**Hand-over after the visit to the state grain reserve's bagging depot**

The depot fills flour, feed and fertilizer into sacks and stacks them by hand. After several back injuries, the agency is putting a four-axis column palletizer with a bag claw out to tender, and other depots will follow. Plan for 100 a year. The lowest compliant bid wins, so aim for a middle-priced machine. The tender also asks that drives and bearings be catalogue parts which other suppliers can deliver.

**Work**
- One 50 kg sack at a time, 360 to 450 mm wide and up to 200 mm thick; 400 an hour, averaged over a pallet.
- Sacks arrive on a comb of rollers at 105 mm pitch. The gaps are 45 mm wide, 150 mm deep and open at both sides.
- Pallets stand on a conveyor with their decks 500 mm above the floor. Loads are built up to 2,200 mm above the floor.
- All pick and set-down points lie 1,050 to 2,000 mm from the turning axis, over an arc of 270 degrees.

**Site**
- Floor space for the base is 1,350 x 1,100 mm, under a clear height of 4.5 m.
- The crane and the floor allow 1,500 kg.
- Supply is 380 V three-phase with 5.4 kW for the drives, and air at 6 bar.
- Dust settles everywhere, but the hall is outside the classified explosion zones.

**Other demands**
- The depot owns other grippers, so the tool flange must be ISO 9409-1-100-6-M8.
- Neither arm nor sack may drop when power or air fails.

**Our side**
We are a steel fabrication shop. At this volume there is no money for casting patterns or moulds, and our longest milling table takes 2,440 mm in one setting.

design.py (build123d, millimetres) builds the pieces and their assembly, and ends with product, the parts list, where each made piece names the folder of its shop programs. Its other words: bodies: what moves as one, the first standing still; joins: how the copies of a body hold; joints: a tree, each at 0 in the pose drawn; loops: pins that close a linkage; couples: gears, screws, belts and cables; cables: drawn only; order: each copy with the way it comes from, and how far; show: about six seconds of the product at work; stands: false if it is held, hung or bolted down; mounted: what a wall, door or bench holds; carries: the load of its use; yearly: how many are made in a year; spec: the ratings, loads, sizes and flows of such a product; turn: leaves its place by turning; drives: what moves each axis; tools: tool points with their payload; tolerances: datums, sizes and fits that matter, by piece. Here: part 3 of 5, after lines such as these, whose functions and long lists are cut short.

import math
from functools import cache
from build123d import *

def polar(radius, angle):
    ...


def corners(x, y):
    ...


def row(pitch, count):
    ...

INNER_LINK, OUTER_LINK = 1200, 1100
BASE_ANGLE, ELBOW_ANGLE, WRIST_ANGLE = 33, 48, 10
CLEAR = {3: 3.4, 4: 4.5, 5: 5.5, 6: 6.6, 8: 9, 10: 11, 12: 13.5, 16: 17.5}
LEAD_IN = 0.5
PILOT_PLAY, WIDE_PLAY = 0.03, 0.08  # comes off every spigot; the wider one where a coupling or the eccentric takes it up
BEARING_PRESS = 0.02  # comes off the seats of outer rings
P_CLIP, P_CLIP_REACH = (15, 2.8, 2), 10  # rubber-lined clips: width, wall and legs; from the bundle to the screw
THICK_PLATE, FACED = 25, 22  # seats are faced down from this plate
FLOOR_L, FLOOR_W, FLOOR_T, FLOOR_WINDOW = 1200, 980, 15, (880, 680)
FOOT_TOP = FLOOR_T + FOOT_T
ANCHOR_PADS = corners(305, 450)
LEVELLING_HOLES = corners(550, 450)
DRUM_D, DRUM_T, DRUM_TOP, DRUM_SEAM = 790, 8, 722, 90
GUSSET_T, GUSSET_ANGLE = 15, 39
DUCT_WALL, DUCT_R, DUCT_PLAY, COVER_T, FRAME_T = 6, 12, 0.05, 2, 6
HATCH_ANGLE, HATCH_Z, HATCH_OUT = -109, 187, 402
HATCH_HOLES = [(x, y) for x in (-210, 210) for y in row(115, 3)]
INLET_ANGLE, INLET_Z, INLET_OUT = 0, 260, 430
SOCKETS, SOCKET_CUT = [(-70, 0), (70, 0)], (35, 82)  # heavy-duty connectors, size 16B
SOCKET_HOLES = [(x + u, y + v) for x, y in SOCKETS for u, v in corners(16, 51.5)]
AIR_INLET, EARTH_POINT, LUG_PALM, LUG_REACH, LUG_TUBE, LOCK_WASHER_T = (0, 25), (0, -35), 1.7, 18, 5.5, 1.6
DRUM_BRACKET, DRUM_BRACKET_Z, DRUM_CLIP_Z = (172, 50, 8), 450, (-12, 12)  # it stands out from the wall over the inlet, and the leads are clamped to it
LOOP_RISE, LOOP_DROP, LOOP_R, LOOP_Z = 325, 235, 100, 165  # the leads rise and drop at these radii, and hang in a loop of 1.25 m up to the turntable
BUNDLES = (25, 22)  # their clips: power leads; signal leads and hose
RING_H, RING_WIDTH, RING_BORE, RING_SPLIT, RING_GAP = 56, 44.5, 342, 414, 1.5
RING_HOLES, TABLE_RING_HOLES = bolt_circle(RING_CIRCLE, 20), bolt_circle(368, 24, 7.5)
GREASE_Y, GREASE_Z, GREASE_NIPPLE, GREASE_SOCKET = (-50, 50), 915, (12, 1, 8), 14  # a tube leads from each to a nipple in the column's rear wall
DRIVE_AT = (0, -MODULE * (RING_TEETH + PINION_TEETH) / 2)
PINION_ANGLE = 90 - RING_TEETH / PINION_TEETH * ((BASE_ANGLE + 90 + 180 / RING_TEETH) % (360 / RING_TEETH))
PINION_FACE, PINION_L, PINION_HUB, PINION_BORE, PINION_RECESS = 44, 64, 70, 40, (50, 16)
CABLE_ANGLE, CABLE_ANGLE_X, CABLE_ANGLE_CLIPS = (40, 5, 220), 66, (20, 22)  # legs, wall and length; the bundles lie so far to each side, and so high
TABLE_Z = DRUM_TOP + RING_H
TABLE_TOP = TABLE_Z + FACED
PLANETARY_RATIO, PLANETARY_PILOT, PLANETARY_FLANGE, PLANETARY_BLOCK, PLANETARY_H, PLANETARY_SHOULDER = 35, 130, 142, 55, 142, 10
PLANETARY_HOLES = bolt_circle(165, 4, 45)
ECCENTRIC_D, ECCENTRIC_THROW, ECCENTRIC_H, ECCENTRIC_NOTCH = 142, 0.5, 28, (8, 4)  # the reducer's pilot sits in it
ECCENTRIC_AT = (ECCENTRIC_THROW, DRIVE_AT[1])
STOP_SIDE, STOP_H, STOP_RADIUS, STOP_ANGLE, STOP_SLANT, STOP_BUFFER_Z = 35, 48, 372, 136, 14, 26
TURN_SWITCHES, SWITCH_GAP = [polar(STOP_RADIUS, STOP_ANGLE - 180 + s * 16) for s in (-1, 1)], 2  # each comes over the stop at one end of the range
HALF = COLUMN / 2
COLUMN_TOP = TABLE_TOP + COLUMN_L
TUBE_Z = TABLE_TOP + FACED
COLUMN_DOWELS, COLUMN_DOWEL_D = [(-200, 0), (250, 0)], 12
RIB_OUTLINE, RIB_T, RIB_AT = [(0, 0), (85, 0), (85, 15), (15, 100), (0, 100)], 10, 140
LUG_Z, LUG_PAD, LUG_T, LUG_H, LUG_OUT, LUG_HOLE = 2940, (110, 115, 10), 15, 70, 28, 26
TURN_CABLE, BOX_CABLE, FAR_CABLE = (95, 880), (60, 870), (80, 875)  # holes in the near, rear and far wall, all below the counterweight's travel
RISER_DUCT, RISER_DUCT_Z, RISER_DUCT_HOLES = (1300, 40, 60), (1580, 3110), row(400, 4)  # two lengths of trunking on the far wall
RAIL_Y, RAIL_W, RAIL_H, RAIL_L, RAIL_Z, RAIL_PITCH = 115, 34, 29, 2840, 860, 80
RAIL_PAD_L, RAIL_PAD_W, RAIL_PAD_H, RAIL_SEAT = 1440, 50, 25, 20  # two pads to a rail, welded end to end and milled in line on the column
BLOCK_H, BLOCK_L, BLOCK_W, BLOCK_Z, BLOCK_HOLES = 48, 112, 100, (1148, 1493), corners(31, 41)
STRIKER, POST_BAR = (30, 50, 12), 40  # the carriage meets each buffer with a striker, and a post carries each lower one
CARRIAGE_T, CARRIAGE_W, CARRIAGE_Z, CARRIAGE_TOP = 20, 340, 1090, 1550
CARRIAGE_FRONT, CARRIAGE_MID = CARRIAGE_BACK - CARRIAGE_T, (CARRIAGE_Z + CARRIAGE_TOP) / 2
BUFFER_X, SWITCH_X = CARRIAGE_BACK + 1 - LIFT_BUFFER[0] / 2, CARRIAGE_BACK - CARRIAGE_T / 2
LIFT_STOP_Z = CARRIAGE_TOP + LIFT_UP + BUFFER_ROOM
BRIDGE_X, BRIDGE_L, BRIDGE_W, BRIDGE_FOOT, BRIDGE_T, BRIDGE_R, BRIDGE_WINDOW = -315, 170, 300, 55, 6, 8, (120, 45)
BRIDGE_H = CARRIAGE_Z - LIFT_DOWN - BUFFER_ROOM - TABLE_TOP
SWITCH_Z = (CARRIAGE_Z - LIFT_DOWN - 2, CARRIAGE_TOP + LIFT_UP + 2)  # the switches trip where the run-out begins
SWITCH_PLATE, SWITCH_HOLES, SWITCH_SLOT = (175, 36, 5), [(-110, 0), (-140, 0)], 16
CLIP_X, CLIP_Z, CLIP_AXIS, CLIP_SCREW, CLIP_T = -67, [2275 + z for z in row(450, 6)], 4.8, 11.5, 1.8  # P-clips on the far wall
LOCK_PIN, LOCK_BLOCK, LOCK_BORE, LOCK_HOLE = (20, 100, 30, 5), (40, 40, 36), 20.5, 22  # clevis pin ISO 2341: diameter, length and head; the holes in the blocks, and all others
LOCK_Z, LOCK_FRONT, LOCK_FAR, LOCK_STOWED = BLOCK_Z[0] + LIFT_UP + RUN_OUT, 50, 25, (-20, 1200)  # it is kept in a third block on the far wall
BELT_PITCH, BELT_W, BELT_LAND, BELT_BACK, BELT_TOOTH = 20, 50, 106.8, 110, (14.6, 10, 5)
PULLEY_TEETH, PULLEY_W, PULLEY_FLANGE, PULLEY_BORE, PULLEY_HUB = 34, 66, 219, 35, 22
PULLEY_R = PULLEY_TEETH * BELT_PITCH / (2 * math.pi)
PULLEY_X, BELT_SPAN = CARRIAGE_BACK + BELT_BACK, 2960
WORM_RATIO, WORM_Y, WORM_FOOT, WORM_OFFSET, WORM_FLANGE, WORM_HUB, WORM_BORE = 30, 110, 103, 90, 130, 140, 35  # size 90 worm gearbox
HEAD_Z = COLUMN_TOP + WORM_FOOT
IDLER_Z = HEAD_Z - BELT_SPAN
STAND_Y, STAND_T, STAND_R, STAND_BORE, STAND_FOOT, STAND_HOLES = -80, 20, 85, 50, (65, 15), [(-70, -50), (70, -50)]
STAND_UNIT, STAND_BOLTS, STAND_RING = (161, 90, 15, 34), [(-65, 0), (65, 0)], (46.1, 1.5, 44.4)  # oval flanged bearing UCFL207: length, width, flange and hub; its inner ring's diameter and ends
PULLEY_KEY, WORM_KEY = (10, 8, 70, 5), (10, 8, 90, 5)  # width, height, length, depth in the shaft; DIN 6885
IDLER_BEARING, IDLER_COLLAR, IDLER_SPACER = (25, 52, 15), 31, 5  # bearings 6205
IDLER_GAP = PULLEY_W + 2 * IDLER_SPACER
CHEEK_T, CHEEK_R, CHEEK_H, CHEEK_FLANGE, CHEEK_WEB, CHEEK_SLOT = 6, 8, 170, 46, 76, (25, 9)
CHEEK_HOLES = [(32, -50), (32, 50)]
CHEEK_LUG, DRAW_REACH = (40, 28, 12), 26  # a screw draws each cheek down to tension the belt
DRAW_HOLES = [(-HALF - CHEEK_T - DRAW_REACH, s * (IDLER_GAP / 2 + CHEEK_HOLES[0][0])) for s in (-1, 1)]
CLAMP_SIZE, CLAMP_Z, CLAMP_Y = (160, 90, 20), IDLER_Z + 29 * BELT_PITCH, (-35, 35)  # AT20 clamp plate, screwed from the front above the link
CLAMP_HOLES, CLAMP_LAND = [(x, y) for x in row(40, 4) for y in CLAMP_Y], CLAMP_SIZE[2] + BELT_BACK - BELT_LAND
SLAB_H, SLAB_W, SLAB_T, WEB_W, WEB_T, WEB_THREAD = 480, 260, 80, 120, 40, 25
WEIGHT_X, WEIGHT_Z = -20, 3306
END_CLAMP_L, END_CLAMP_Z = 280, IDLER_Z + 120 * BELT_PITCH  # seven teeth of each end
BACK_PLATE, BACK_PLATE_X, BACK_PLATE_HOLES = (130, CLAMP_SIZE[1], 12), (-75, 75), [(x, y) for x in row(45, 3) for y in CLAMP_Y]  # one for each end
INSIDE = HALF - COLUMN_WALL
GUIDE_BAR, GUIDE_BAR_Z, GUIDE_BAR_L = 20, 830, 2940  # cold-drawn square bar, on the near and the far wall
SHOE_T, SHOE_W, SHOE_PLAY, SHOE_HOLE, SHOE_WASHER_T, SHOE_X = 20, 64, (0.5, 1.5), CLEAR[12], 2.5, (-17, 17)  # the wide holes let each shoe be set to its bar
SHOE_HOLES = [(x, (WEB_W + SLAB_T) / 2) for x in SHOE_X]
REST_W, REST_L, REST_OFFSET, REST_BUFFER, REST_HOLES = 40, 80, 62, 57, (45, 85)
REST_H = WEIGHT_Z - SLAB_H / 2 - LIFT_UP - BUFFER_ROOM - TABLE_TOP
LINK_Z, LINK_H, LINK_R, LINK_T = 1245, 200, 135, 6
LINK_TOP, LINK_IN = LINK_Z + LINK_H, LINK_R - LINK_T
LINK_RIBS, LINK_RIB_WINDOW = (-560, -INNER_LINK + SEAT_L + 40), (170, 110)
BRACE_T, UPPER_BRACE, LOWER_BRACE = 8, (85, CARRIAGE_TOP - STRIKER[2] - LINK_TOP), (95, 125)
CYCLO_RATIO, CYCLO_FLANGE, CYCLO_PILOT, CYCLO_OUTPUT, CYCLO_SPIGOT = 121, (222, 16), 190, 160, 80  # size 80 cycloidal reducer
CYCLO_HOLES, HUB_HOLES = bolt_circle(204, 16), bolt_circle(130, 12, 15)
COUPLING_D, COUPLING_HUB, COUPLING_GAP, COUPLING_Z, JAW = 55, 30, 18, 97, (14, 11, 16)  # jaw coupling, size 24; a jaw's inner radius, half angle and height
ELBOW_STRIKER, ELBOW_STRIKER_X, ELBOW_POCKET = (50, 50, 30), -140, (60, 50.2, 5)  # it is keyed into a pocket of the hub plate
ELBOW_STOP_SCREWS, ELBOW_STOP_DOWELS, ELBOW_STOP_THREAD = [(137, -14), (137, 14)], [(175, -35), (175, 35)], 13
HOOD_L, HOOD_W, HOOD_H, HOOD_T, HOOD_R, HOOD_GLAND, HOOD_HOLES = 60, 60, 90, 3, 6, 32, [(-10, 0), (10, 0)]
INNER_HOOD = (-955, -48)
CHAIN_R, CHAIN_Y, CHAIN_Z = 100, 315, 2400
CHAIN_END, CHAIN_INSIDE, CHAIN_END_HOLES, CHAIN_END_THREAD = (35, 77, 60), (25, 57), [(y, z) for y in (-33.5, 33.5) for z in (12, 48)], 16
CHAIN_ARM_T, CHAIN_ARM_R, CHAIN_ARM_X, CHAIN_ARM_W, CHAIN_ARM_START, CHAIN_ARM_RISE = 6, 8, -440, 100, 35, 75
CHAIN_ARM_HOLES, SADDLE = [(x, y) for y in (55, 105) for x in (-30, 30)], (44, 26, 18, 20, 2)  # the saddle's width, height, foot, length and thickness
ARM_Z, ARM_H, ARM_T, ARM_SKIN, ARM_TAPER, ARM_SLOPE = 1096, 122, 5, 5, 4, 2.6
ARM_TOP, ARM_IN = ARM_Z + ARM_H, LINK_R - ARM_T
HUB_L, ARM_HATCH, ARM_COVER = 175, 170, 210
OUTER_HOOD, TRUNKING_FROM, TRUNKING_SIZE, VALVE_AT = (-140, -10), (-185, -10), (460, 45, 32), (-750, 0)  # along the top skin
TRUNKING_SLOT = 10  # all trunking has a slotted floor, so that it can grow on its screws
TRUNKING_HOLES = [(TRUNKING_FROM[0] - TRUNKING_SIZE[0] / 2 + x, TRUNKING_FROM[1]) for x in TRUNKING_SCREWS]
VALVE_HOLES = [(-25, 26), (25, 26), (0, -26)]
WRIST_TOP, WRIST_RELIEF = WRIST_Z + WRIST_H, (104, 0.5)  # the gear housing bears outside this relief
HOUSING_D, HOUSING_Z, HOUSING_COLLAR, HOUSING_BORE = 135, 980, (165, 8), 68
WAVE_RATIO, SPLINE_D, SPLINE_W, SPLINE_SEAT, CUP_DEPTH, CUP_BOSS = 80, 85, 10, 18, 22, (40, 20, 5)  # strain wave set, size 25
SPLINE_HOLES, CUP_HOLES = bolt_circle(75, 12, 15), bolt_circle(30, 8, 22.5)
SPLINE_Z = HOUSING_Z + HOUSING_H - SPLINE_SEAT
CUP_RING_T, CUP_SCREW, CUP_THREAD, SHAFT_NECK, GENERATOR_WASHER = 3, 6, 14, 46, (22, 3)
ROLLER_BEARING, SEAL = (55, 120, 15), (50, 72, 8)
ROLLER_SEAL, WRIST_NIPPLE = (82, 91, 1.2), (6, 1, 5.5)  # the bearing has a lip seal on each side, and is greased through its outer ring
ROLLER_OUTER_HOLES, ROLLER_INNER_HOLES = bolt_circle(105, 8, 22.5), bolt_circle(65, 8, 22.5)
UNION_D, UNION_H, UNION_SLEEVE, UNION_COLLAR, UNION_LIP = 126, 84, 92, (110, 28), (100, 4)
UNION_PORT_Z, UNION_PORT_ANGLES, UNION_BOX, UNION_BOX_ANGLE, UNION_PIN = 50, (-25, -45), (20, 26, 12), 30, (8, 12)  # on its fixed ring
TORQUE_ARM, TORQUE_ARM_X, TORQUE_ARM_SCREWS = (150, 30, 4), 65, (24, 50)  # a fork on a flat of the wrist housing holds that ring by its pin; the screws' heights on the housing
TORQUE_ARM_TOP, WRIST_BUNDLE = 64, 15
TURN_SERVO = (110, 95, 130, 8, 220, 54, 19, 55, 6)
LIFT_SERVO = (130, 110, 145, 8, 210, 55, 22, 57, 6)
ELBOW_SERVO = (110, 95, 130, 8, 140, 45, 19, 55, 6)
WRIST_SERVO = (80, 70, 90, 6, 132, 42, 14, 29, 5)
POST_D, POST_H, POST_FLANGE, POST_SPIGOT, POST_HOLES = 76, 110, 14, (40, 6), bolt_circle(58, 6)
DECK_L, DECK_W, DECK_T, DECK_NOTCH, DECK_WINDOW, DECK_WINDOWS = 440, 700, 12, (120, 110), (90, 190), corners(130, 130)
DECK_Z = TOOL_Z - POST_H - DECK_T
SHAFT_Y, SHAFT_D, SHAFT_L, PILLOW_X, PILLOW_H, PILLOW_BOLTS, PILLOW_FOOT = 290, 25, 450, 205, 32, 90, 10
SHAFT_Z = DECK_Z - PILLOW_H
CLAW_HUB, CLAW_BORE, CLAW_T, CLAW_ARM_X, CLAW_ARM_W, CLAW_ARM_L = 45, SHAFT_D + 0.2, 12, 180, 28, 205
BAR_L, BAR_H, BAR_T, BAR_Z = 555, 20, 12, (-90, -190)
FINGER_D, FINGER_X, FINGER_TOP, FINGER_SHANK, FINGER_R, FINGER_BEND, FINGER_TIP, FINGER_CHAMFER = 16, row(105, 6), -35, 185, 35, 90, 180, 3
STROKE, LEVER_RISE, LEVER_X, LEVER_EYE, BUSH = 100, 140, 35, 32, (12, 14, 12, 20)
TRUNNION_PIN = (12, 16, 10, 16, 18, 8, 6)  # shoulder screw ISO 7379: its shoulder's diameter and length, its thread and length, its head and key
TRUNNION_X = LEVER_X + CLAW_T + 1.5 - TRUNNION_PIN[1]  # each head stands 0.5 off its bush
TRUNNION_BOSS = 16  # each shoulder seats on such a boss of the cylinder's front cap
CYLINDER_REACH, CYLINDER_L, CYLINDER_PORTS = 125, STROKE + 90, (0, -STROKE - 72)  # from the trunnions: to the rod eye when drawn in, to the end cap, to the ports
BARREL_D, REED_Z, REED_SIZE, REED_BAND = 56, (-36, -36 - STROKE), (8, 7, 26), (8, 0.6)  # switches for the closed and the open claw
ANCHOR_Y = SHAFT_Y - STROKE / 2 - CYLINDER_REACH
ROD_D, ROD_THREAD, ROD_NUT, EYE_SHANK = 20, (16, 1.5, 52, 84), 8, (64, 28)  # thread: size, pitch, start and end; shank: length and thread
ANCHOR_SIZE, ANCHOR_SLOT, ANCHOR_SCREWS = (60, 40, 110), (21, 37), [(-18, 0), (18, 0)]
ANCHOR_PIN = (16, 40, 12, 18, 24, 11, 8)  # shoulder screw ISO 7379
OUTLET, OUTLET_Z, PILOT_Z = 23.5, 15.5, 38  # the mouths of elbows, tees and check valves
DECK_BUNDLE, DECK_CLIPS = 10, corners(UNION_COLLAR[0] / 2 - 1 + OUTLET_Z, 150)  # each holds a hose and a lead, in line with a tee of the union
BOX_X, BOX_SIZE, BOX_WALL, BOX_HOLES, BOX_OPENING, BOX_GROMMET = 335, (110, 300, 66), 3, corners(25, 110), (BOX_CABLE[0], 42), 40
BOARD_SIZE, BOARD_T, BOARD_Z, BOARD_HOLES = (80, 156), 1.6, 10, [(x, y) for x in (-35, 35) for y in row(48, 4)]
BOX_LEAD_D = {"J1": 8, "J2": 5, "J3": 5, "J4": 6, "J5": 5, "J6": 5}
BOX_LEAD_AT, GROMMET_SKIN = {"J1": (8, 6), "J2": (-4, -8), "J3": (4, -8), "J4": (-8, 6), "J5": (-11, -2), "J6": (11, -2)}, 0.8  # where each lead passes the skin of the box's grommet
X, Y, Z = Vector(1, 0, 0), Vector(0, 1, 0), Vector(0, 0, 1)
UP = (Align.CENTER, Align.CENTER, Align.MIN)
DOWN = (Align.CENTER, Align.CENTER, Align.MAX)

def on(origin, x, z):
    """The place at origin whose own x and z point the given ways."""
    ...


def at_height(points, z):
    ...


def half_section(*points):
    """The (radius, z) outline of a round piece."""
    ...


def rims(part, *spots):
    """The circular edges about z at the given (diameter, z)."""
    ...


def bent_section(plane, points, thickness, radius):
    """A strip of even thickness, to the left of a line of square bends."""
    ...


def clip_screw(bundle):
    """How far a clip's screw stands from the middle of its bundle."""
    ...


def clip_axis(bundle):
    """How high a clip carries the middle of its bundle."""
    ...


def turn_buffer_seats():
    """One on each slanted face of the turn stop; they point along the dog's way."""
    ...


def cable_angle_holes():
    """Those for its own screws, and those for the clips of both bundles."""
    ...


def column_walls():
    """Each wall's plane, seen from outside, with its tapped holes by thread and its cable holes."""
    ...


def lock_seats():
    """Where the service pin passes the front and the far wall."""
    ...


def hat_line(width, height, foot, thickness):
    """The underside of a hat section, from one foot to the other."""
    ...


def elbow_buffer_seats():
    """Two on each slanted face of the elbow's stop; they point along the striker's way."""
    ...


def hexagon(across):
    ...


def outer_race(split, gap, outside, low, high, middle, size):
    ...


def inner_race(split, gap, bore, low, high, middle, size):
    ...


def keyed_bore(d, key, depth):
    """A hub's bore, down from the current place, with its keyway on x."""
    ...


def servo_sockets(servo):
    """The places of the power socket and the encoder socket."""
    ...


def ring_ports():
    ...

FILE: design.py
def pulley():
    root, tip, depth = BELT_TOOTH
    with BuildPart() as wheel:
        with BuildSketch():
            Circle(BELT_LAND - 0.1)
            with PolarLocations(BELT_LAND - depth - 0.6, PULLEY_TEETH):
                Polygon((0, -tip / 2), (depth + 0.6, -root / 2 - 0.4), (depth + 0.6, root / 2 + 0.4), (0, tip / 2), align=None, mode=Mode.SUBTRACT)
        extrude(amount=PULLEY_W / 2 - 3, both=True)
        with Locations((0, 0, PULLEY_W / 2 - 1.5), (0, 0, 1.5 - PULLEY_W / 2)):
            Cylinder(PULLEY_FLANGE / 2, 3)
        for s in (-1, 1):
            revolve(half_section((38, s * PULLEY_W / 2), (42, s * 10), (86, s * 10), (90, s * PULLEY_W / 2)), Axis.Z, mode=Mode.SUBTRACT)
    return wheel.part


def make_head_pulley():
    with BuildPart() as wheel:
        add(pulley())
        Cylinder(30, PULLEY_W / 2 + PULLEY_HUB, align=DOWN)
        with Locations((0, 0, PULLEY_W)):
            keyed_bore(PULLEY_BORE, PULLEY_KEY[0], 2 * PULLEY_W)
        with Locations((0, 0, PULLEY_W / 2)):
            CounterSinkHole(PULLEY_BORE / 2, PULLEY_BORE / 2 + 1, 1, 90)
        with Locations(on((30, 0, -(PULLEY_W + PULLEY_HUB) / 2), Y, X)):
            Hole(8 / 2, 20)
    return wheel.part


def make_return_pulley():
    with BuildPart() as wheel:
        add(pulley())
        Hole(46 / 2)
        with Locations((0, 0, PULLEY_W / 2), (0, 0, -PULLEY_W / 2)):
            Hole((IDLER_BEARING[1] - BEARING_PRESS) / 2, IDLER_BEARING[2])
    return wheel.part


def belt_point(s, radius):
    """The point s along the pitch line from the return pulley, at that radius from the pulleys' centres."""
    half = BELT_SPAN + math.pi * PULLEY_R
    if s > half:
        x, y = belt_point(s - half, radius)
        return BELT_SPAN - x, -y
    turn = max(s - BELT_SPAN, 0) / PULLEY_R
    return min(s, BELT_SPAN) + radius * math.sin(turn), radius * math.cos(turn)


def make_lift_belt():
    root, tip, depth = BELT_TOOTH
    tooth = [(-root / 2, BELT_LAND), (-tip / 2, BELT_LAND - depth), (tip / 2, BELT_LAND - depth), (root / 2, BELT_LAND)]
    teeth = 2 * BELT_SPAN // BELT_PITCH + PULLEY_TEETH
    with BuildPart() as belt:
        with BuildSketch():
            SlotCenterPoint((BELT_SPAN / 2, 0), (0, 0), 2 * BELT_BACK)
            Polygon(*[belt_point((k + 0.5) * BELT_PITCH + u, radius) for k in range(teeth) for u, radius in tooth][::-1], align=None, mode=Mode.SUBTRACT)
        extrude(amount=BELT_W / 2, both=True)
    return belt.part


def make_belt_clamp(length, holes, hole):
    (_, width, height), (root, tip, depth) = CLAMP_SIZE, BELT_TOOTH
    with BuildPart() as clamp:
        Box(length, width, height, align=UP)
        with BuildSketch(Plane.XZ):
            with Locations(*[(x, height) for x in row(BELT_PITCH, length // BELT_PITCH)]):
                Polygon((-root / 2, 0), (-tip / 2, -depth), (tip / 2, -depth), (root / 2, 0), align=None)
        extrude(amount=width, both=True, mode=Mode.SUBTRACT)
        land = (width - BELT_W) / 2 - 1
        with Locations(*[(0, s * (width - land) / 2, 0) for s in (-1, 1)]):  # it is screwed down on these, beside the belt
            Box(length, land, CLAMP_LAND, align=UP)
        with Locations(*holes):
            Hole(hole / 2)
    return clamp.part


def make_stand_housing():
    """Its back lies on z = 0 and its bolts on x."""
    length, width, flange, hub = STAND_UNIT
    with BuildPart() as housing:
        with BuildSketch():
            Circle(width / 2)
            with Locations(*STAND_BOLTS):
                Circle(length / 2 - STAND_BOLTS[1][0])
            make_hull()
        extrude(amount=flange)
        with Locations((0, 0, flange)):
            Cone(width / 2 - 2, width / 2 - 4, hub - flange, align=UP)
        with Locations(Rot(0, 0, 50) * on((0, 0, hub - 9), Y, X)):  # the grease nipple
            Cylinder(3.5, width / 2 + 4, align=UP)
            Cylinder(2.2, width / 2 + 8, align=UP)
        with Locations((0, 0, hub)):
            CounterBoreHole(STAND_RING[0] / 2 + 0.05, 33, 5)
        Cylinder(38, 9, align=UP, mode=Mode.SUBTRACT)
        with Locations(*STAND_BOLTS):
            Hole(16 / 2)
    return housing.part


def stand_set_screws():
    """Where their tips meet the shaft."""
    return [Rot(0, 0, angle) * on((PULLEY_BORE / 2, 0, STAND_RING[2] - 6), Y, X) for angle in (30, 150)]


def make_stand_ring():
    outside, start, end = STAND_RING
    with BuildPart() as ring:
        with Locations((0, 0, start)):
            Cylinder(outside / 2, end - start, align=UP)
        Hole(PULLEY_BORE / 2)
        chamfer(ring.edges().filter_by(GeomType.CIRCLE), LEAD_IN)
        with Locations(*stand_set_screws()):
            Cylinder(8 / 2, 14, mode=Mode.SUBTRACT)
    return ring.part


def make_proximity_switch():
    with BuildPart() as switch:
        Cylinder(12 / 2, 45, align=UP)
        Cylinder(9 / 2, 55, align=UP)
    return switch.part


# Elbow reducer: z = 0 is the link's underside

def make_cycloidal_case():
    """Its cover carries the input shaft in a bearing and a seal of its own."""
    flange, thickness = CYCLO_FLANGE
    pilot, top = (CYCLO_PILOT - WIDE_PLAY) / 2, COUPLING_Z - 2
    with BuildPart() as case:
        revolve(half_section((80.03, -thickness), (flange / 2, -thickness), (flange / 2, 0), (pilot, 0), (pilot, 59), (pilot - 1, 60), (75, 60), (70, 70), (35, 70), (35, top - 3), (32, top),
                             (15.02, top), (15.02, 86.05), (22.02, 86.05), (22.02, 69.95), (15.02, 69.95), (15.02, 58), (80.03, 58), (80.03, 45), (86, 45), (86, 5), (80.03, 5)), Axis.Z)
        with Locations(*CYCLO_HOLES):
            Hole(CLEAR[8] / 2)
    return case.part


def make_cycloidal_output():
    face, r, spigot = ARM_TOP - LINK_Z, CYCLO_OUTPUT / 2, (CYCLO_SPIGOT - PILOT_PLAY) / 2
    with BuildPart() as output:
        revolve(half_section((0, face - 6), (spigot, face - 6), (spigot, face), (r, face), (r, 5.05), (85.5, 5.05), (85.5, 44.95), (r, 44.95), (r, 57), (13, 57), (13, 25), (0, 25)), Axis.Z)
        with at_height(HUB_HOLES, face):
            Hole(10 / 2, 22)
    return output.part


def make_cycloidal_input():
    d, _, key = ELBOW_SERVO[6:]
    end = COUPLING_Z + COUPLING_HUB
    with BuildPart() as gear:
        revolve(half_section((0, 30), (12, 30), (12, 57.5), (15, 57.5), (15, 70), (22, 70), (22, 86), (15, 86), (15, COUPLING_Z), (d / 2, COUPLING_Z), (d / 2, end - LEAD_IN),
                             (d / 2 - LEAD_IN, end), (0, end)), Axis.Z)
        with BuildSketch(Plane((0, 0, end - COUPLING_HUB / 2), x_dir=Z, z_dir=X)):
            SlotOverall(COUPLING_HUB - 4, key)
        extrude(amount=d / 2 + 0.42 * key)
    return gear.part


def jaws(count):
    inner, half, _ = JAW
    with BuildSketch() as outline:
        with PolarLocations(0, count, 22.5):
            Polygon(polar(inner, -half), polar(COUPLING_D, -half), polar(COUPLING_D, half), polar(inner, half), align=None)
        Circle(COUPLING_D / 2, mode=Mode.INTERSECT)
    return outline.sketch


def make_coupling_hub():
    with BuildPart() as hub:
        Cylinder(COUPLING_D / 2, COUPLING_HUB, align=UP)
        extrude(jaws(4), amount=COUPLING_HUB + JAW[2], dir=Z)
        with Locations((0, 0, COUPLING_HUB)):
            keyed_bore(ELBOW_SERVO[6], ELBOW_SERVO[8], COUPLING_HUB)
        with Locations(on((COUPLING_D / 2, 0, COUPLING_HUB / 2), Y, X)):
            Hole(6 / 2, COUPLING_D / 2)
    return hub.part


def make_coupling_spider():
    with BuildPart() as spider:
        Cylinder(COUPLING_D / 2 - 0.5, COUPLING_GAP - 0.5, align=UP)
        extrude(jaws(8), amount=COUPLING_GAP, dir=Z, mode=Mode.SUBTRACT)
        Hole(ELBOW_SERVO[6] / 2 + 1)
    return spider.part


# Wrist gear and bearing

def make_circular_spline():
    with BuildPart() as spline:
        Cylinder(SPLINE_D / 2, SPLINE_W, align=UP)
        chamfer(spline.edges().filter_by(GeomType.CIRCLE), LEAD_IN)
        Hole(63.6 / 2)
        with Locations(*SPLINE_HOLES):
            Hole(CLEAR[4] / 2)
    return spline.part


def make_flexspline():
    (boss, bore, height), top = CUP_BOSS, CUP_DEPTH + SPLINE_W
    with BuildPart() as cup:
        revolve(half_section((bore / 2, LEAD_IN), (bore / 2 + LEAD_IN, 0), (boss / 2, 0), (boss / 2, 0.4), (28.5, 0.4), (31.5, 3), (31.5, top), (30.4, top), (30.4, 3.5), (28, 1.2), (boss / 2 + 0.5, 1.2), (boss / 2, height), (bore / 2, height)), Axis.Z)
        with Locations(*CUP_HOLES):
            Hole(CLEAR[CUP_SCREW] / 2)
    return cup.part


def make_wave_generator():
    height = WRIST_TOP - SPLINE_Z - 4
    with BuildPart() as plug:
        Cylinder(30.2, SPLINE_W - 0.3, align=UP)
        revolve(half_section((24.2, 5), (27.8, 5), (27.8, SPLINE_W), (24.2, SPLINE_W)), Axis.Z, mode=Mode.SUBTRACT)  # its thin bearing
        Cylinder(13, height, align=UP)
        with Locations((0, 0, SPLINE_W + 1)):
            Cylinder(16, 5, align=UP)
        with Locations((0, 0, height)):
            keyed_bore(WRIST_SERVO[6], WRIST_SERVO[8], height)
    return plug.part


def roller_seal_seats():
    """The floors of the bearing's two recesses; z points out of it."""
    depth = ROLLER_SEAL[2] + 0.3
    return [on((0, 0, depth), X, -Z), on((0, 0, ROLLER_BEARING[2] - depth), X, Z)]


def make_roller_outer_ring():
    _, outside, width = ROLLER_BEARING
    with BuildPart() as ring:
        revolve(outer_race(85, 0.5, outside, 0, width, width / 2, 4), Axis.Z)
        chamfer(rims(ring, (outside, 0), (outside, width)), LEAD_IN)
        with Locations(*[on((x, y, 0), X, -Z) for x, y in ROLLER_OUTER_HOLES]):
            CounterBoreHole(CLEAR[5] / 2, 9.5 / 2, 5.4)
        with Locations(*roller_seal_seats()):
            Cylinder(ROLLER_SEAL[1] / 2, width, align=UP, mode=Mode.SUBTRACT)
        with Locations((0, 0, width / 2)):  # the grease groove, and two holes from it into the race
            Torus(outside / 2 + 0.7, 1.5, mode=Mode.SUBTRACT)
        with Locations(on((0, 0, width / 2), X, Y)):
            Hole(3 / 2)
    return ring.part

def make_roller_inner_ring():
    bore, _, width = ROLLER_BEARING
    with BuildPart() as ring:
        revolve(inner_race(85, 0.5, bore, 0, width, width / 2, 4), Axis.Z)
        chamfer(rims(ring, (bore, 0), (bore, width)), LEAD_IN)
        with Locations(*ROLLER_INNER_HOLES):
            Hole(5 / 2)
        for seat in roller_seal_seats():  # the lips run on these steps
            with BuildSketch(Plane(seat).offset(-0.2)):
                Circle(ROLLER_SEAL[1] / 2)
                Circle(ROLLER_SEAL[0] / 2, mode=Mode.SUBTRACT)
            extrude(amount=width, mode=Mode.SUBTRACT)
    return ring.part


def make_shaft_seal():
    bore, outside, width = SEAL
    with BuildPart() as seal:
        revolve(half_section((bore / 2 + 2, 0), (outside / 2, 0), (outside / 2, width - 0.6), (outside / 2 - 0.6, width), (outside / 2 - 2, width), (outside / 2 - 2, 2), (bore / 2 + 3.5, 2), (bore / 2 + 2.5, 6.5), (bore / 2, 5.5)), Axis.Z)
    return seal.part


# Rotary union: z = 0 is the claw's deck

def union_seat(diameter, angle, z):
    """A place on the side of the union; its x points up."""
    return Rot(0, 0, angle) * on((diameter / 2, 0, z), Z, X)


def rotor_seats(*angles, sunk=0):
    return [union_seat(UNION_COLLAR[0] - 2 * sunk, angle, UNION_COLLAR[1] / 2) for angle in angles]


def stator_ports():
    return [union_seat(UNION_D - 2, angle, UNION_PORT_Z) for angle in UNION_PORT_ANGLES]


ROTOR_PORTS, ROTOR_SCREWS, ROTOR_LEADS = rotor_seats(0, 180, sunk=1), rotor_seats(45, 135), rotor_seats(-90, 90)  # close and open; set screws; near and far cylinder
STATOR_BOX = union_seat(UNION_D - 2, UNION_BOX_ANGLE, UNION_PORT_Z)


def air_port():
    """G1/4 in a spot face."""
    Cylinder(10, 4, align=UP, mode=Mode.SUBTRACT)
    Hole(13.16 / 2, 8)


def make_union_rotor():
    (collar, collar_h), (lip, lip_h) = UNION_COLLAR, UNION_LIP
    with BuildPart() as rotor:
        Cylinder(UNION_SLEEVE / 2, UNION_H, align=UP)
        Cylinder(collar / 2, collar_h, align=UP)
        with Locations((0, 0, UNION_H)):
            Cylinder(lip / 2, lip_h, align=DOWN)
            CounterSinkHole((POST_D + 0.1) / 2, POST_D / 2 + 1, counter_sink_angle=90)
        with Locations(*ROTOR_PORTS):
            air_port()
        with Locations(*ROTOR_SCREWS):
            Hole(6 / 2, (collar - POST_D) / 2 + 1)
        with Locations(*ROTOR_LEADS):
            Cylinder(5, 12)
    return rotor.part


def make_union_stator():
    with BuildPart() as stator:
        with Locations((0, 0, UNION_COLLAR[1] + 0.1)):
            Cylinder(UNION_D / 2, UNION_H - UNION_COLLAR[1] - UNION_LIP[1] - 0.2, align=UP)
        chamfer(stator.edges().filter_by(GeomType.CIRCLE), 2)
        Hole((UNION_SLEEVE + 0.1) / 2)
        with Locations(*stator_ports()):
            air_port()
        with Locations(STATOR_BOX):
            Box(*UNION_BOX, align=UP, rotation=(0, 0, 90))
        with Locations(union_seat(UNION_D - 2, 0, UNION_PORT_Z)):
            Cylinder(UNION_PIN[0] / 2, UNION_PIN[1], align=UP)
    return stator.part


# Claw and air

def make_pillow_housing():
    """KP005: the shaft runs along x."""
    with BuildPart() as housing:
        with BuildSketch(Plane.YZ):
            Rectangle(PILLOW_BOLTS + 22, PILLOW_FOOT, align=(Align.CENTER, Align.MIN))
            Rectangle(52, PILLOW_H, align=(Align.CENTER, Align.MIN))
            with Locations((0, PILLOW_H)):
                Circle(30)
        extrude(amount=10, both=True)
        with Locations(on((0, 0, PILLOW_H), Y, X)):
            Hole(34 / 2)
            Cylinder(41.04 / 2, 8.1, mode=Mode.SUBTRACT)
        with Locations((0, -PILLOW_BOLTS / 2), (0, PILLOW_BOLTS / 2)):
            Hole(CLEAR[8] / 2)
    return housing.part


def make_pillow_ring():
    with BuildPart() as ring:
        revolve(half_section((SHAFT_D / 2, -10), (16.5, -10), (16.5, -4), (20.5, -4), (20.5, 4), (16.5, 4), (16.5, 17), (SHAFT_D / 2, 17)), Axis.Z)
        with Locations(on((16.5, 0, 13.5), Y, X)):
            Hole(4 / 2, 6)
    return ring.part


def cylinder_ports():
    return [on((0, 30, z), X, Y) for z in CYLINDER_PORTS]


def trunnion_seats():
    return [on((s * TRUNNION_X, 0, 0), Y, s * X) for s in (-1, 1)]


def make_cylinder_body():
    """The trunnion pins are screwed in on x, the rod points to z and the ports to y."""
    end, gland = -CYLINDER_L, ROD_D / 2 + 0.02
    with BuildPart() as body:
        revolve(half_section((0, end), (31, end), (33, end + 2), (33, end + 34), (BARREL_D / 2, end + 34), (BARREL_D / 2, -18), (33, -18), (33, 18), (18, 18), (18, 34), (gland, 34), (gland, -18), (25, -18),
                             (25, end + 35), (0, end + 35)), Axis.Z)
        with Locations(*trunnion_seats()):
            Cylinder(TRUNNION_BOSS / 2, 6, align=DOWN)
            Cylinder(10, 6, align=UP, mode=Mode.SUBTRACT)
            Hole(TRUNNION_PIN[2] / 2, TRUNNION_PIN[3] + 1.5)
        with Locations(*cylinder_ports()):
            air_port()
    return body.part


def make_cylinder_rod():
    d, _, start, end = ROD_THREAD
    with BuildPart() as rod:
        revolve(half_section((0, 35.1 - CYLINDER_L), (24.9, 35.1 - CYLINDER_L), (24.9, -18.1 - STROKE), (ROD_D / 2, -18.1 - STROKE), (ROD_D / 2, start), (d / 2, start), (d / 2, end), (0, end)), Axis.Z)
    return rod.part


def make_reed_switch():
    """Lies on the cylinder's barrel."""
    with BuildPart() as switch:
        with Locations((0, BARREL_D / 2)):
            Box(*REED_SIZE, align=(Align.CENTER, Align.MIN, Align.CENTER))
    return switch.part


def make_switch_band():
    """Drawn tight round the barrel and a reed switch."""
    (width, thickness), corner = REED_BAND, Vector(REED_SIZE[0] / 2, BARREL_D / 2 + REED_SIZE[1])
    x, y = polar(BARREL_D / 2, math.degrees(math.atan2(corner.Y, corner.X) - math.acos(BARREL_D / 2 / corner.length)))
    with BuildPart() as band:
        with BuildSketch():
            with BuildLine():
                Polyline((x, y), corner, (-corner.X, corner.Y), (-x, y))
                ThreePointArc((-x, y), (0, -BARREL_D / 2), (x, y))
            inside = make_face()
            offset(amount=thickness)
            add(inside, mode=Mode.SUBTRACT)
        extrude(amount=width / 2, both=True)
    return band.part


def make_rod_eye():
    shank, thread = EYE_SHANK
    with BuildPart() as eye:
        with Locations(on((0, 0, 0), Y, X)):
            Cylinder(21, 15)
            Cylinder(11, ANCHOR_SLOT[0] - 0.1)
        Cylinder(7.4, shank, align=DOWN)
        extrude(hexagon(22).moved(Pos(0, 0, -shank)), amount=thread + 6)
        with Locations(on((0, 0, 0), Y, X)):
            Hole((ANCHOR_PIN[0] + 0.02) / 2)
        with Locations((0, 0, -shank)):
            Hole(ROD_THREAD[0] / 2, thread)
    return eye.part


def make_shoulder_screw(d, shoulder, thread, length, head, height, key):
    with BuildPart() as screw:
        Cylinder(thread / 2, shoulder + length, align=DOWN)
        Cylinder((d - 0.03) / 2, shoulder, align=DOWN)
        Cylinder(head / 2, height, align=UP)
        with BuildSketch(Plane.XY.offset(height)):
            RegularPolygon(key / 2, 6, major_radius=False)
        extrude(amount=-0.6 * height, mode=Mode.SUBTRACT)
    return screw.part


def make_trunnion_bush():
    bore, outside, length, flange = BUSH
    with BuildPart() as bush:
        Cylinder(outside / 2, length, align=DOWN)
        Cylinder(flange / 2, 1, align=UP)
        Hole(bore / 2)
    return bush.part


def make_air_fitting(*outlets, thread=13.16):
    """A push-in fitting for 8 mm hose: straight, or with outlets to the given sides of x."""
    with BuildPart() as fitting:
        Cylinder(thread / 2, 7, align=DOWN)
        extrude(hexagon(thread + 3), amount=5.5)
        Cylinder(7.5, 23, align=UP)
        Hole(2.8, OUTLET_Z if outlets else None)
        for s in outlets:
            with Locations(on((0, 0, OUTLET_Z), Y, s * X)):
                Cylinder(7, OUTLET, align=UP)
                Cylinder(2.8, OUTLET, align=UP, mode=Mode.SUBTRACT)
    return fitting.part


def make_check_valve():
    """Sits in a cylinder's closing port, and lets its air out only while the opening hose feeds the pilot on top: a burst hose drops no bag."""
    with BuildPart() as valve:
        Cylinder(13.16 / 2, 7, align=DOWN)
        extrude(hexagon(17), amount=5.5)
        Cylinder(8.4, PILOT_Z + 9, align=UP)
        Hole(2.8, OUTLET_Z)
        with Locations(*[on((0, 0, z), Y, X) for z in (OUTLET_Z, PILOT_Z)]):
            Cylinder(7, OUTLET, align=UP)
            Cylinder(2.8, OUTLET, align=UP, mode=Mode.SUBTRACT)
    return valve.part


VALVE_PORTS = [on((45, 0, 11), Y, X), on((22, -32, 11), X, -Y), on((-22, -32, 11), X, -Y)]  # supply, close, open


def make_valve():
    """Sub-base, regulator plate and spool body."""
    with BuildPart() as valve:
        Box(90, 64, 22, align=UP)
        Box(80, 38, 44, align=UP)
        Box(68, 36, 74, align=UP)
        with Locations(on((0, 19, 40), X, Y)):  # the regulator's knob
            Cylinder(11, 26, align=UP)
        with Locations(*VALVE_HOLES):
            Hole(CLEAR[5] / 2)
        with Locations(*VALVE_PORTS):
            Hole(13.16 / 2, 8)
    return valve.part


def make_valve_coil():
    with BuildPart() as coil:
        Box(30, 24, 28, align=(Align.MIN, Align.CENTER, Align.MIN))
        fillet(coil.edges().filter_by(Axis.X), 3)
    return coil.part


# Electrical fittings

def make_panel_socket():
    with BuildPart() as socket:
        Box(43, 93, 29, align=UP)
        Box(43, 113, 4, align=UP)
        fillet(socket.edges().filter_by(Axis.Z), 3)
        Box(SOCKET_CUT[0] - 3, SOCKET_CUT[1] - 3, 14, align=DOWN)
        with Locations(*corners(16, 51.5)):
            Hole(CLEAR[4] / 2)
    return socket.part


def make_panel_plug():
    with BuildPart() as plug:
        Box(43, 93, 62, align=UP)
        fillet(plug.edges().filter_by(Axis.Z), 3)
        chamfer(plug.edges().group_by(Axis.Z)[-1], 2)
        Cylinder(21, 85, align=UP)
    return plug.part


def make_conduit_gland(thread):
    with BuildPart() as gland:
        Cylinder(thread / 2, 14, align=DOWN)
        extrude(hexagon(thread + 6), amount=7)
        Cylinder(thread / 2 + 2, 24, align=UP)
        chamfer(gland.edges().group_by(Axis.Z)[-1], 1.5)
        Hole(0.44 * thread)
    return gland.part


def make_grommet(hole, wall):
    """The wall lies between its lips, below z = 0."""
    bore, lip = hole / 2 - 3, hole / 2 + 3
    with BuildPart() as grommet:
        revolve(half_section((bore, 2), (lip - 1, 2), (lip, 0), (hole / 2, 0), (hole / 2, -wall), (lip, -wall), (lip - 1, -wall - 2), (bore, -wall - 2)), Axis.Z)
    return grommet.part


def make_box_grommet():
    """Blind: its skin is pierced to the size of each lead, and closes on it against dust."""
    with BuildPart() as grommet:
        add(make_grommet(BOX_GROMMET, BOX_WALL))
        with BuildSketch(Plane.XY.offset(2)):
            Circle(BOX_GROMMET / 2)
            for terminal, (y, z) in BOX_LEAD_AT.items():
                with Locations((y, -z)):
                    Circle(BOX_LEAD_D[terminal] / 2, mode=Mode.SUBTRACT)
        extrude(amount=-GROMMET_SKIN)
    return grommet.part


def make_cable_clip():
    """A P-clip: the cable runs along y, and the screw stands at x."""
    with BuildPart() as clip:
        with BuildSketch(Plane.XZ):
            Rectangle(CLIP_SCREW + 6, CLIP_T, align=Align.MIN)
            with Locations((0, CLIP_AXIS + 0.1)):
                Circle(CLIP_AXIS)
                Circle(5.2 / 2, mode=Mode.SUBTRACT)
        extrude(amount=6, both=True)
        with Locations((CLIP_SCREW, 0)):
            Hole(5.3 / 2)
    return clip.part


def make_lined_clip(bundle):
    """The bundle runs along y, and the screw stands at x."""
    width, wall, legs = P_CLIP
    with BuildPart() as clip:
        with BuildSketch(Plane.XZ):
            Rectangle(clip_screw(bundle) + width / 2, legs, align=Align.MIN)
            with Locations((0, clip_axis(bundle))):
                Circle(bundle / 2 + wall)
                Circle(bundle / 2, mode=Mode.SUBTRACT)
        extrude(amount=width / 2, both=True)
        with Locations((clip_screw(bundle), 0)):
            Hole(6.4 / 2)
    return clip.part


def make_cable_saddle():
    """The cables run under it along y."""
    width, height, foot, length, thickness = SADDLE
    with BuildPart() as saddle:
        extrude(bent_section(Plane.XZ, hat_line(width, height, foot, thickness), thickness, 1), amount=length / 2, both=True)
        with Locations(*[(x, 0) for x, _ in CHAIN_ARM_HOLES[:2]]):
            Hole(CLEAR[6] / 2)
    return saddle.part


def make_chain_end():
    """The chain leaves it along z, and it is screwed on by its face at x. The leads are tied to it."""
    with BuildPart() as end:
        with BuildSketch():
            RectangleRounded(*CHAIN_END[:2], 2)
            RectangleRounded(*CHAIN_INSIDE, 2, mode=Mode.SUBTRACT)
        extrude(amount=CHAIN_END[2])
        with Locations(*chain_end_screws()):
            Hole(5 / 2, CHAIN_END_THREAD)
    return end.part


def chain_end_screws():
    return [on((CHAIN_END[0] / 2, y, z), Y, X) for y, z in CHAIN_END_HOLES]


def make_earth_lug():
    """Its wire leaves along x."""
    with BuildPart() as lug:
        with BuildSketch():
            SlotCenterPoint((3, 0), (0, 0), 10)
            Circle(6.4 / 2, mode=Mode.SUBTRACT)
        extrude(amount=LUG_PALM)
        with Locations(on((LUG_REACH, 0, LUG_TUBE / 2 + 0.1), Y, X)):
            Cylinder(LUG_TUBE / 2, 10, align=DOWN)
            Cylinder(3.8 / 2, 8, align=DOWN, mode=Mode.SUBTRACT)
    return lug.part


def box_posts():
    return corners(BOX_SIZE[0] / 2 - 7, BOX_SIZE[1] / 2 - 7)


def make_junction_box():
    width, length, height = BOX_SIZE
    with BuildPart() as box:
        Box(*BOX_SIZE, align=UP)
        fillet(box.edges().filter_by(Axis.Z), 6)
        with Locations((0, 0, BOX_WALL)):
            Box(width - 2 * BOX_WALL, length - 2 * BOX_WALL, height, align=UP, mode=Mode.SUBTRACT)
        with Locations(*box_posts()):
            Cylinder(6, height, align=UP)
        with Locations(*BOARD_HOLES):
            Cylinder(3.5, BOARD_Z, align=UP)
        for d, depth, spots, z in ((4, 12, box_posts(), height), (3, 8, BOARD_HOLES, BOARD_Z)):
            with at_height(spots, z):
                Hole(d / 2, depth)
        with Locations(*BOX_HOLES):
            Hole(CLEAR[6] / 2)
        with Locations(on((-width / 2, *BOX_OPENING), Y, -X)):
            Hole(BOX_GROMMET / 2, BOX_WALL)
    return box.part


def make_junction_lid():
    with BuildPart() as lid:
        with BuildSketch():
            RectangleRounded(BOX_SIZE[0] + 10, BOX_SIZE[1] + 10, 8)
        extrude(amount=6)
        with Locations(*box_posts()):
            Hole(CLEAR[4] / 2)
    return lid.part


def make_blanking_plate():
    with BuildPart() as plate:
        with BuildSketch():
            RectangleRounded(60, 44, 4)
        extrude(amount=4)
    return plate.part


def make_trunking(size, screws):
    length, width, height = size
    with BuildPart() as channel:
        Box(length, width, height - 2, align=UP)
        with Locations((0, 0, 2)):
            Box(length, width - 4, height, align=UP, mode=Mode.SUBTRACT)
        with BuildSketch():
            with Locations(*[(x, 0) for x in screws]):
                SlotOverall(TRUNKING_SLOT, CLEAR[4])
        extrude(amount=2, mode=Mode.SUBTRACT)
    return channel.part


def make_trunking_lid(size):
    with BuildPart() as lid:
        Box(*size[:2], 2, align=UP)
    return lid.part


# Frames of the links and units

def spots(frame, points, z=0, way=Z):
    """A place at each point, at height z of the frame, with its own z the given way."""
    return [frame * on((x, y, z), X, way) for x, y in points]


def lift(z):
    return Pos(0, 0, z)


WORLD = Location()
BASE = Rot(0, 0, BASE_ANGLE)
HATCH = BASE * Rot(0, 0, HATCH_ANGLE) * on((HATCH_OUT, 0, HATCH_Z), Y, X)
INLET = BASE * Rot(0, 0, INLET_ANGLE) * on((INLET_OUT, 0, INLET_Z), Y, X)
EARTH = INLET * on((*EARTH_POINT, 0), -X, -Z)
STOP = BASE * Rot(0, 0, STOP_ANGLE) * on((STOP_RADIUS, 0, DRUM_TOP), Y, Z)
DRUM_CLIPS = [BASE * on((LOOP_DROP, s * DRUM_BRACKET[2] / 2, DRUM_BRACKET_Z + z), X, s * Y) for s, z in zip((-1, 1), DRUM_CLIP_Z)]  # power, signal
ANGLE = Pos(CABLE_ANGLE_X, 0, TABLE_TOP)
ANGLE_CLIPS = [ANGLE * on((0, s * CABLE_ANGLE_CLIPS[0], CABLE_ANGLE_CLIPS[1]), s * Y, -X) for s in (-1, 1)]
DRIVE = Pos(*DRIVE_AT, TABLE_TOP)
PINION = DRIVE * Rot(0, 0, PINION_ANGLE) * lift(-PLANETARY_SHOULDER - PINION_L)
WALL = {name: lift(TUBE_Z) * plane.location for name, (plane, _, _) in column_walls().items()}
TRACKS = [on((-HALF, y, 0), Z, -X) for y in (-RAIL_Y, RAIL_Y)]  # x is the height
RAILS = [track * Pos(RAIL_Z + RAIL_L / 2, 0, RAIL_SEAT) for track in TRACKS]
TOP_STOP = Pos(BUFFER_X, RAIL_Y, LIFT_STOP_Z)
BRIDGE = Pos(BRIDGE_X, 0, TABLE_TOP)
RESTS = [Pos(WEIGHT_X, 0, TABLE_TOP) * Rot(0, 0, turn) * Pos(-REST_OFFSET, INSIDE) for turn in (180, 0)]
SWITCH_PLATES = [on((0, HALF, z), X, Y) for z in SWITCH_Z]
RISER_DUCTS = [on((FAR_CABLE[0], HALF, z), Z, Y) for z in RISER_DUCT_Z]
CHAIN_ENDS = [Pos(CHAIN_R, CHAIN_Y, CHAIN_Z), Pos(-CHAIN_R, CHAIN_Y, LINK_TOP + CHAIN_ARM_RISE)]  # fixed and moving
BOX = Pos(BOX_X, 0, TABLE_TOP)
HEAD_AXIS, IDLER_AXIS = on((PULLEY_X, 0, HEAD_Z), Z, Y), on((PULLEY_X, 0, IDLER_Z), Z, Y)
GEARBOX = Pos(PULLEY_X, WORM_Y, HEAD_Z)
STAND_BASE, STAND_FACE = Pos(PULLEY_X, STAND_Y + STAND_T, COLUMN_TOP), on((PULLEY_X, STAND_Y, HEAD_Z), X, -Y)
LOCK_HOLDER = Pos(LOCK_STOWED[0], HALF + LOCK_BLOCK[1] / 2, LOCK_STOWED[1])
CHEEKS = [on((-HALF, s * IDLER_GAP / 2, IDLER_Z), s * Y, -X) for s in (-1, 1)]
CLAMPS = [on((PULLEY_X + s * (BELT_LAND - CLAMP_SIZE[2]), 0, z), Z, s * X) for s, z in ((-1, CLAMP_Z), (1, END_CLAMP_Z))]
SLABS = [on((WEIGHT_X, y, WEIGHT_Z), Z, Y) for y in (-WEB_W / 2 - SLAB_T, WEB_W / 2)]
SHOES = [on((WEIGHT_X, 0, WEIGHT_Z + s * SLAB_H / 2), side * X, s * Z) for s in (-1, 1) for side in (-1, 1)]
CARRIAGE = on((CARRIAGE_FRONT, 0, CARRIAGE_MID), Z, X)
ELBOW = Pos(-INNER_LINK, 0, 0)
LOOP_ARM = Pos(CHAIN_ARM_X, 0, LINK_TOP)
ELBOW_STOP = ELBOW * on((0, 0, LINK_Z), X, -Z)
COUPLING = ELBOW * lift(LINK_Z + COUPLING_Z)
OUTER = ELBOW * Rot(0, 0, ELBOW_ANGLE)
HUB_STRIKER = OUTER * Pos(ELBOW_STRIKER_X, 0, ARM_TOP - ELBOW_POCKET[2])
TOP_SKIN = OUTER * Pos(-HUB_L, 0, ARM_TOP) * Rot(0, -ARM_SLOPE, 0)
HOODS = [Pos(*INNER_HOOD, LINK_TOP), TOP_SKIN * Pos(*OUTER_HOOD)]
TRUNKING, VALVE = TOP_SKIN * Pos(*TRUNKING_HOLES[1]), TOP_SKIN * Pos(*VALVE_AT)
WRIST = OUTER * Pos(-OUTER_LINK, 0, 0)
HAND = WRIST * Rot(0, 0, WRIST_ANGLE)
ROTOR, STATOR = HAND * lift(DECK_Z + DECK_T), WRIST * lift(DECK_Z + DECK_T)
FORK = WRIST * on((TORQUE_ARM_X, 0, HOUSING_Z), Z, X)
WRIST_CLIP = FORK * on((TORQUE_ARM_SCREWS[1], clip_screw(WRIST_BUNDLE), TORQUE_ARM[2]), -Y, Z)
SIDES = [HAND * Rot(0, 0, 180), HAND]  # near and far claw
CLAWS = [side * Pos(0, SHAFT_Y, SHAFT_Z) for side in SIDES]
CYLINDERS = [claw * on((0, STROKE / 2, LEVER_RISE), X, -Y) for claw in CLAWS]
RODS = [cylinder * lift(STROKE) for cylinder in CYLINDERS]  # run out: the claws are closed
PILLOWS = [side * on((s * PILLOW_X, SHAFT_Y, DECK_Z), s * X, -Z) for side in SIDES for s in (-1, 1)]
MOTORS = {"Turn": (DRIVE * lift(PLANETARY_H), TURN_SERVO), "Lift": (on((PULLEY_X + WORM_FLANGE, WORM_Y, HEAD_Z + WORM_OFFSET), -Y, X), LIFT_SERVO),
          "Elbow": (ELBOW * lift(LINK_TOP), ELBOW_SERVO), "Wrist": (WRIST * Rot(0, 0, -90) * lift(WRIST_TOP), WRIST_SERVO)}
PLUG_TURNS = {"Turn": (0, 90), "Lift": (90, 90), "Elbow": (-90, -90), "Wrist": (90, 90)}

# The places of the pieces that come in several copies
PLACES = {
    "Anchor pad": spots(BASE, ANCHOR_PADS, FLOOR_T),
    "Base gusset": [BASE * Rot(0, 0, turn + s * GUSSET_ANGLE) * on((DRUM_D / 2, GUSSET_T / 2, FOOT_TOP), X, -Y) for turn in (0, 180) for s in (-1, 1)],
    "Levelling nut": spots(BASE, LEVELLING_HOLES, FLOOR_T),
    "Panel socket": spots(INLET, SOCKETS, FRAME_T),
    "Panel plug": spots(INLET, SOCKETS, FRAME_T + 29),
    "Turn buffer": [STOP * seat for seat in turn_buffer_seats()],
    "Ring fitting": [lift(DRUM_TOP) * port for port in ring_ports()],
    "Grease nipple": spots(WALL["rear"], column_walls()["rear"][1][GREASE_NIPPLE[0]]),
    "Power clip": [DRUM_CLIPS[0], ANGLE_CLIPS[0]],
    "Signal clip": [DRUM_CLIPS[1], ANGLE_CLIPS[1]],
    "End washer": [PINION * lift(PINION_RECESS[1] - 5), HEAD_AXIS * lift(WORM_Y + WORM_HUB / 2)],
    "Column dowel": spots(WORLD, COLUMN_DOWELS, TABLE_TOP - 20),
    "Column gusset": [WALL[wall] * on((x + RIB_T / 2, TUBE_Z, 0), Z, -X) for wall in ("near", "rear", "far") for x in (-RIB_AT, RIB_AT)],
    "Guide bar": spots(WORLD, [(WEIGHT_X, s * (INSIDE - GUIDE_BAR / 2)) for s in (-1, 1)], GUIDE_BAR_Z),
    "Lock block": [*lock_seats(), LOCK_HOLDER],
    "Rail pad": [rail * Pos(x, 0, -RAIL_SEAT) for rail in RAILS for x in row(RAIL_PAD_L, 2)],
    "Rail": RAILS,
    "Guide block": [track * Pos(z, 0, RAIL_SEAT) for track in TRACKS for z in BLOCK_Z],
    "Buffer post": spots(WORLD, [(BUFFER_X, -RAIL_Y), (BUFFER_X, RAIL_Y)], TABLE_TOP),
    "Weight rest": RESTS,
    "Lift buffer": [*spots(WORLD, [(BUFFER_X, -RAIL_Y), (BUFFER_X, RAIL_Y)], TABLE_TOP + BRIDGE_H), TOP_STOP * Rot(180, 0, 0), *[rest * Pos(0, -REST_BUFFER, REST_H) for rest in RESTS]],
    "Lifting pad": [WALL[wall] * Pos(0, LUG_Z) for wall in ("near", "far")],
    "Lifting lug": [WALL[wall] * on((LUG_T / 2, LUG_Z, LUG_PAD[2]), Z, -X) for wall in ("near", "far")],
    "Switch plate": SWITCH_PLATES,
    "Switch washer": [spot for plate in SWITCH_PLATES for spot in spots(plate, SWITCH_HOLES, SWITCH_PLATE[2])],
    "Cable clip": [on((CLIP_X, HALF, z), -X, Y) for z in CLIP_Z],
    "Limit switch": [plate * Pos(SWITCH_X, 0, CARRIAGE_W / 2 - HALF + SWITCH_GAP) for plate in SWITCH_PLATES] + spots(WORLD, TURN_SWITCHES, DRUM_TOP + STOP_H + SWITCH_GAP),
    "Switch nut": [plate * Pos(SWITCH_X, 0, SWITCH_PLATE[2]) for plate in SWITCH_PLATES] + spots(WORLD, TURN_SWITCHES, TABLE_TOP),
    "Column trunking": RISER_DUCTS,
    "Column trunking lid": [duct * lift(RISER_DUCT[2] - 2) for duct in RISER_DUCTS],
    "Chain end": CHAIN_ENDS,
    "Column grommet": [WALL[wall] * Pos(*hole) for wall, (_, _, holes) in column_walls().items() for hole in holes],
    "Box grommet": [BOX * on((-BOX_SIZE[0] / 2, *BOX_OPENING), Y, -X)],
    "Blanking plate": [BOX * on((0, -BOX_SIZE[1] / 2, 30), X, -Y), *[BOX * on((BOX_SIZE[0] / 2, y, 30), Y, X) for y in (-11, 51)]],
    "Idler cheek": CHEEKS,
    "Cheek lug": [Pos(x + DRAW_REACH, y, IDLER_Z - CHEEK_H / 2) for x, y in DRAW_HOLES],
    "Draw nut": spots(WORLD, DRAW_HOLES, TUBE_Z),
    "Idler spacer": [IDLER_AXIS * on((0, 0, s * PULLEY_W / 2), X, s * Z) for s in (-1, 1)],
    "Idler inner ring": [IDLER_AXIS * on((0, 0, s * PULLEY_W / 2), X, -s * Z) for s in (-1, 1)],
    "Idler outer ring": [IDLER_AXIS * on((0, 0, s * PULLEY_W / 2), X, -s * Z) for s in (-1, 1)],
    "Cheek washer": [spot for cheek in CHEEKS for spot in spots(cheek, CHEEK_HOLES, CHEEK_T)],
    "Weight slab": SLABS,
    "Back plate": spots(CLAMPS[1], [(x, 0) for x in BACK_PLATE_X], CLAMP_LAND),
    "Weight shoe": SHOES,
    "Shoe washer": [spot for shoe in SHOES for spot in spots(shoe, SHOE_HOLES, SHOE_T)],
    "Striker": [Pos(CARRIAGE_FRONT, y, z) for y, z in ((-RAIL_Y, CARRIAGE_Z), (RAIL_Y, CARRIAGE_Z), (RAIL_Y, CARRIAGE_TOP - STRIKER[2]))],
    "Inner rib": [on((x, 0, LINK_Z + LINK_H / 2), Y, X) for x in LINK_RIBS],
    "Upper brace": [on((CARRIAGE_FRONT, y, LINK_TOP), -X, Y) for y in (-LINK_R, LINK_R - BRACE_T)],
    "Lower brace": [on((CARRIAGE_FRONT, y, LINK_Z), -X, -Y) for y in (BRACE_T - LINK_R, LINK_R)],
    "Coupling hub": [COUPLING, COUPLING * on((0, 0, 2 * COUPLING_HUB + COUPLING_GAP), X, -Z)],
    "Elbow buffer": [ELBOW_STOP * seat for seat in elbow_buffer_seats()],
    "Stop dowel": spots(ELBOW_STOP, ELBOW_STOP_DOWELS, -20),
    "Conduit hood": HOODS,
    "Hood gland": [hood * lift(HOOD_H) for hood in HOODS],
    "Hood gland nut": [hood * lift(HOOD_H - HOOD_T - 6) for hood in HOODS],
    "Motor plug": [frame * socket * Rot(0, 0, turn) for name, (frame, servo) in MOTORS.items() for socket, turn in zip(servo_sockets(servo), PLUG_TURNS[name])],
    "Valve coil": [VALVE * Rot(0, 0, turn) * Pos(34, 0, 46) for turn in (0, 180)],
    "Valve fitting": [VALVE * port for port in VALVE_PORTS],
    "Rod anchor": [side * Pos(0, ANCHOR_Y, DECK_Z + DECK_T) for side in SIDES],
    "Anchor pin": [side * on((ANCHOR_SIZE[0] / 2, ANCHOR_Y, SHAFT_Z + LEVER_RISE), Y, X) for side in SIDES],

    "Pillow housing": PILLOWS,
    "Pillow ring": [pillow * on((0, 0, PILLOW_H), Z, X) for pillow in PILLOWS],
    "Claw shaft": [claw * on((0, 0, 0), Y, X) for claw in CLAWS],
    "Claw arm": [claw * on((s * CLAW_ARM_X - CLAW_T / 2, 0, 0), Y, X) for claw in CLAWS for s in (-1, 1)],
    "Claw lever": [claw * on((x, 0, 0), Y, X) for claw in CLAWS for x in (-LEVER_X - CLAW_T, LEVER_X)],
    "Claw bar": [claw * Pos(0, -(CLAW_ARM_W + BAR_T) / 2, z) for claw in CLAWS for z in BAR_Z],
    "Claw finger": [claw * Pos(x, -(CLAW_ARM_W + FINGER_D) / 2 - BAR_T, FINGER_TOP) for claw in CLAWS for x in FINGER_X],
    "Trunnion bush": [cylinder * on((s * (LEVER_X + CLAW_T), 0, 0), Y, s * X) for cylinder in CYLINDERS for s in (-1, 1)],
    "Trunnion pin": [cylinder * seat * lift(TRUNNION_PIN[1]) for cylinder in CYLINDERS for seat in trunnion_seats()],
    "Claw cylinder": CYLINDERS,
    "Cylinder rod": RODS,
    "Reed switch": [cylinder * lift(z) for cylinder in CYLINDERS for z in REED_Z],
    "Switch band": [cylinder * lift(z) for cylinder in CYLINDERS for z in REED_Z],
    "Rod nut": [rod * lift(CYLINDER_REACH - EYE_SHANK[0] - ROD_NUT) for rod in RODS],
    "Rod eye": [rod * lift(CYLINDER_REACH) for rod in RODS],
    "Air tee": [cylinder * cylinder_ports()[0] * Rot(0, 0, turn) for cylinder, turn in zip(CYLINDERS, (180, 0))],
    "Check valve": [cylinder * cylinder_ports()[1] * Rot(0, 0, turn) for cylinder, turn in zip(CYLINDERS, (180, 0))],
    "Air elbow": [STATOR * port for port in stator_ports()],
    "Union tee": [ROTOR * port * Rot(0, 0, turn) for port, turn in zip(ROTOR_PORTS, (-90, 90))],
    "Deck clip": [ROTOR * on((x, y, 0), X * -x, Z) for x, y in DECK_CLIPS],
    "Roller seal": [WRIST * lift(HOUSING_Z) * seat for seat in roller_seal_seats()],
}

CAP, BUTTON, HEX, GRUB = "ISO4762", "ISO7380", "ISO4017", "ISO4026"
# Screws are class 8.8, 10.9 at the slewing ring, and 12.9 at the reducers and the wrist's bearing; all that have no lock nut are set with threadlocker
SCREWS = {  # standard, thread, length, places
    "Levelling screw": (HEX, 16, 60, spots(BASE, LEVELLING_HOLES, 60.5)),
    "Hatch screw": (BUTTON, 6, 10, spots(HATCH, HATCH_HOLES, FRAME_T + COVER_T)),
    "Socket screw": (CAP, 4, 10, spots(INLET, SOCKET_HOLES, FRAME_T + 4)),
    "Earth screw": (CAP, 6, 10, [EARTH * lift(LUG_PALM + LOCK_WASHER_T)]),
    "Ring screw": (CAP, 12, 50, spots(BASE, RING_HOLES, DRUM_TOP + RING_WIDTH - 13)),
    "Drum clip screw": (CAP, 6, 10, [clip * Pos(clip_screw(bundle), 0, P_CLIP[2]) for clip, bundle in zip(DRUM_CLIPS, BUNDLES)]),
    "Angle clip screw": (CAP, 6, 10, [clip * Pos(clip_screw(bundle), 0, P_CLIP[2]) for clip, bundle in zip(ANGLE_CLIPS, BUNDLES)]),
    "Angle screw": (CAP, 8, 20, spots(ANGLE, cable_angle_holes()[0], CABLE_ANGLE[1])),
    "Table screw": (CAP, 12, 65, spots(WORLD, TABLE_RING_HOLES, TABLE_Z - RING_WIDTH, -Z)),
    "Eccentric screw": (GRUB, 10, 40, [on((ECCENTRIC_AT[0], ECCENTRIC_AT[1] - (ECCENTRIC_D - WIDE_PLAY) / 2 - 40, TABLE_Z + FACED / 2), X, -Y)]),
    "Pinion screw": (CAP, 10, 25, spots(PINION, [(0, 0)], PINION_RECESS[1] - 5, -Z)),
    "Planetary screw": (CAP, 10, 75, spots(DRIVE, PLANETARY_HOLES, PLANETARY_BLOCK)),
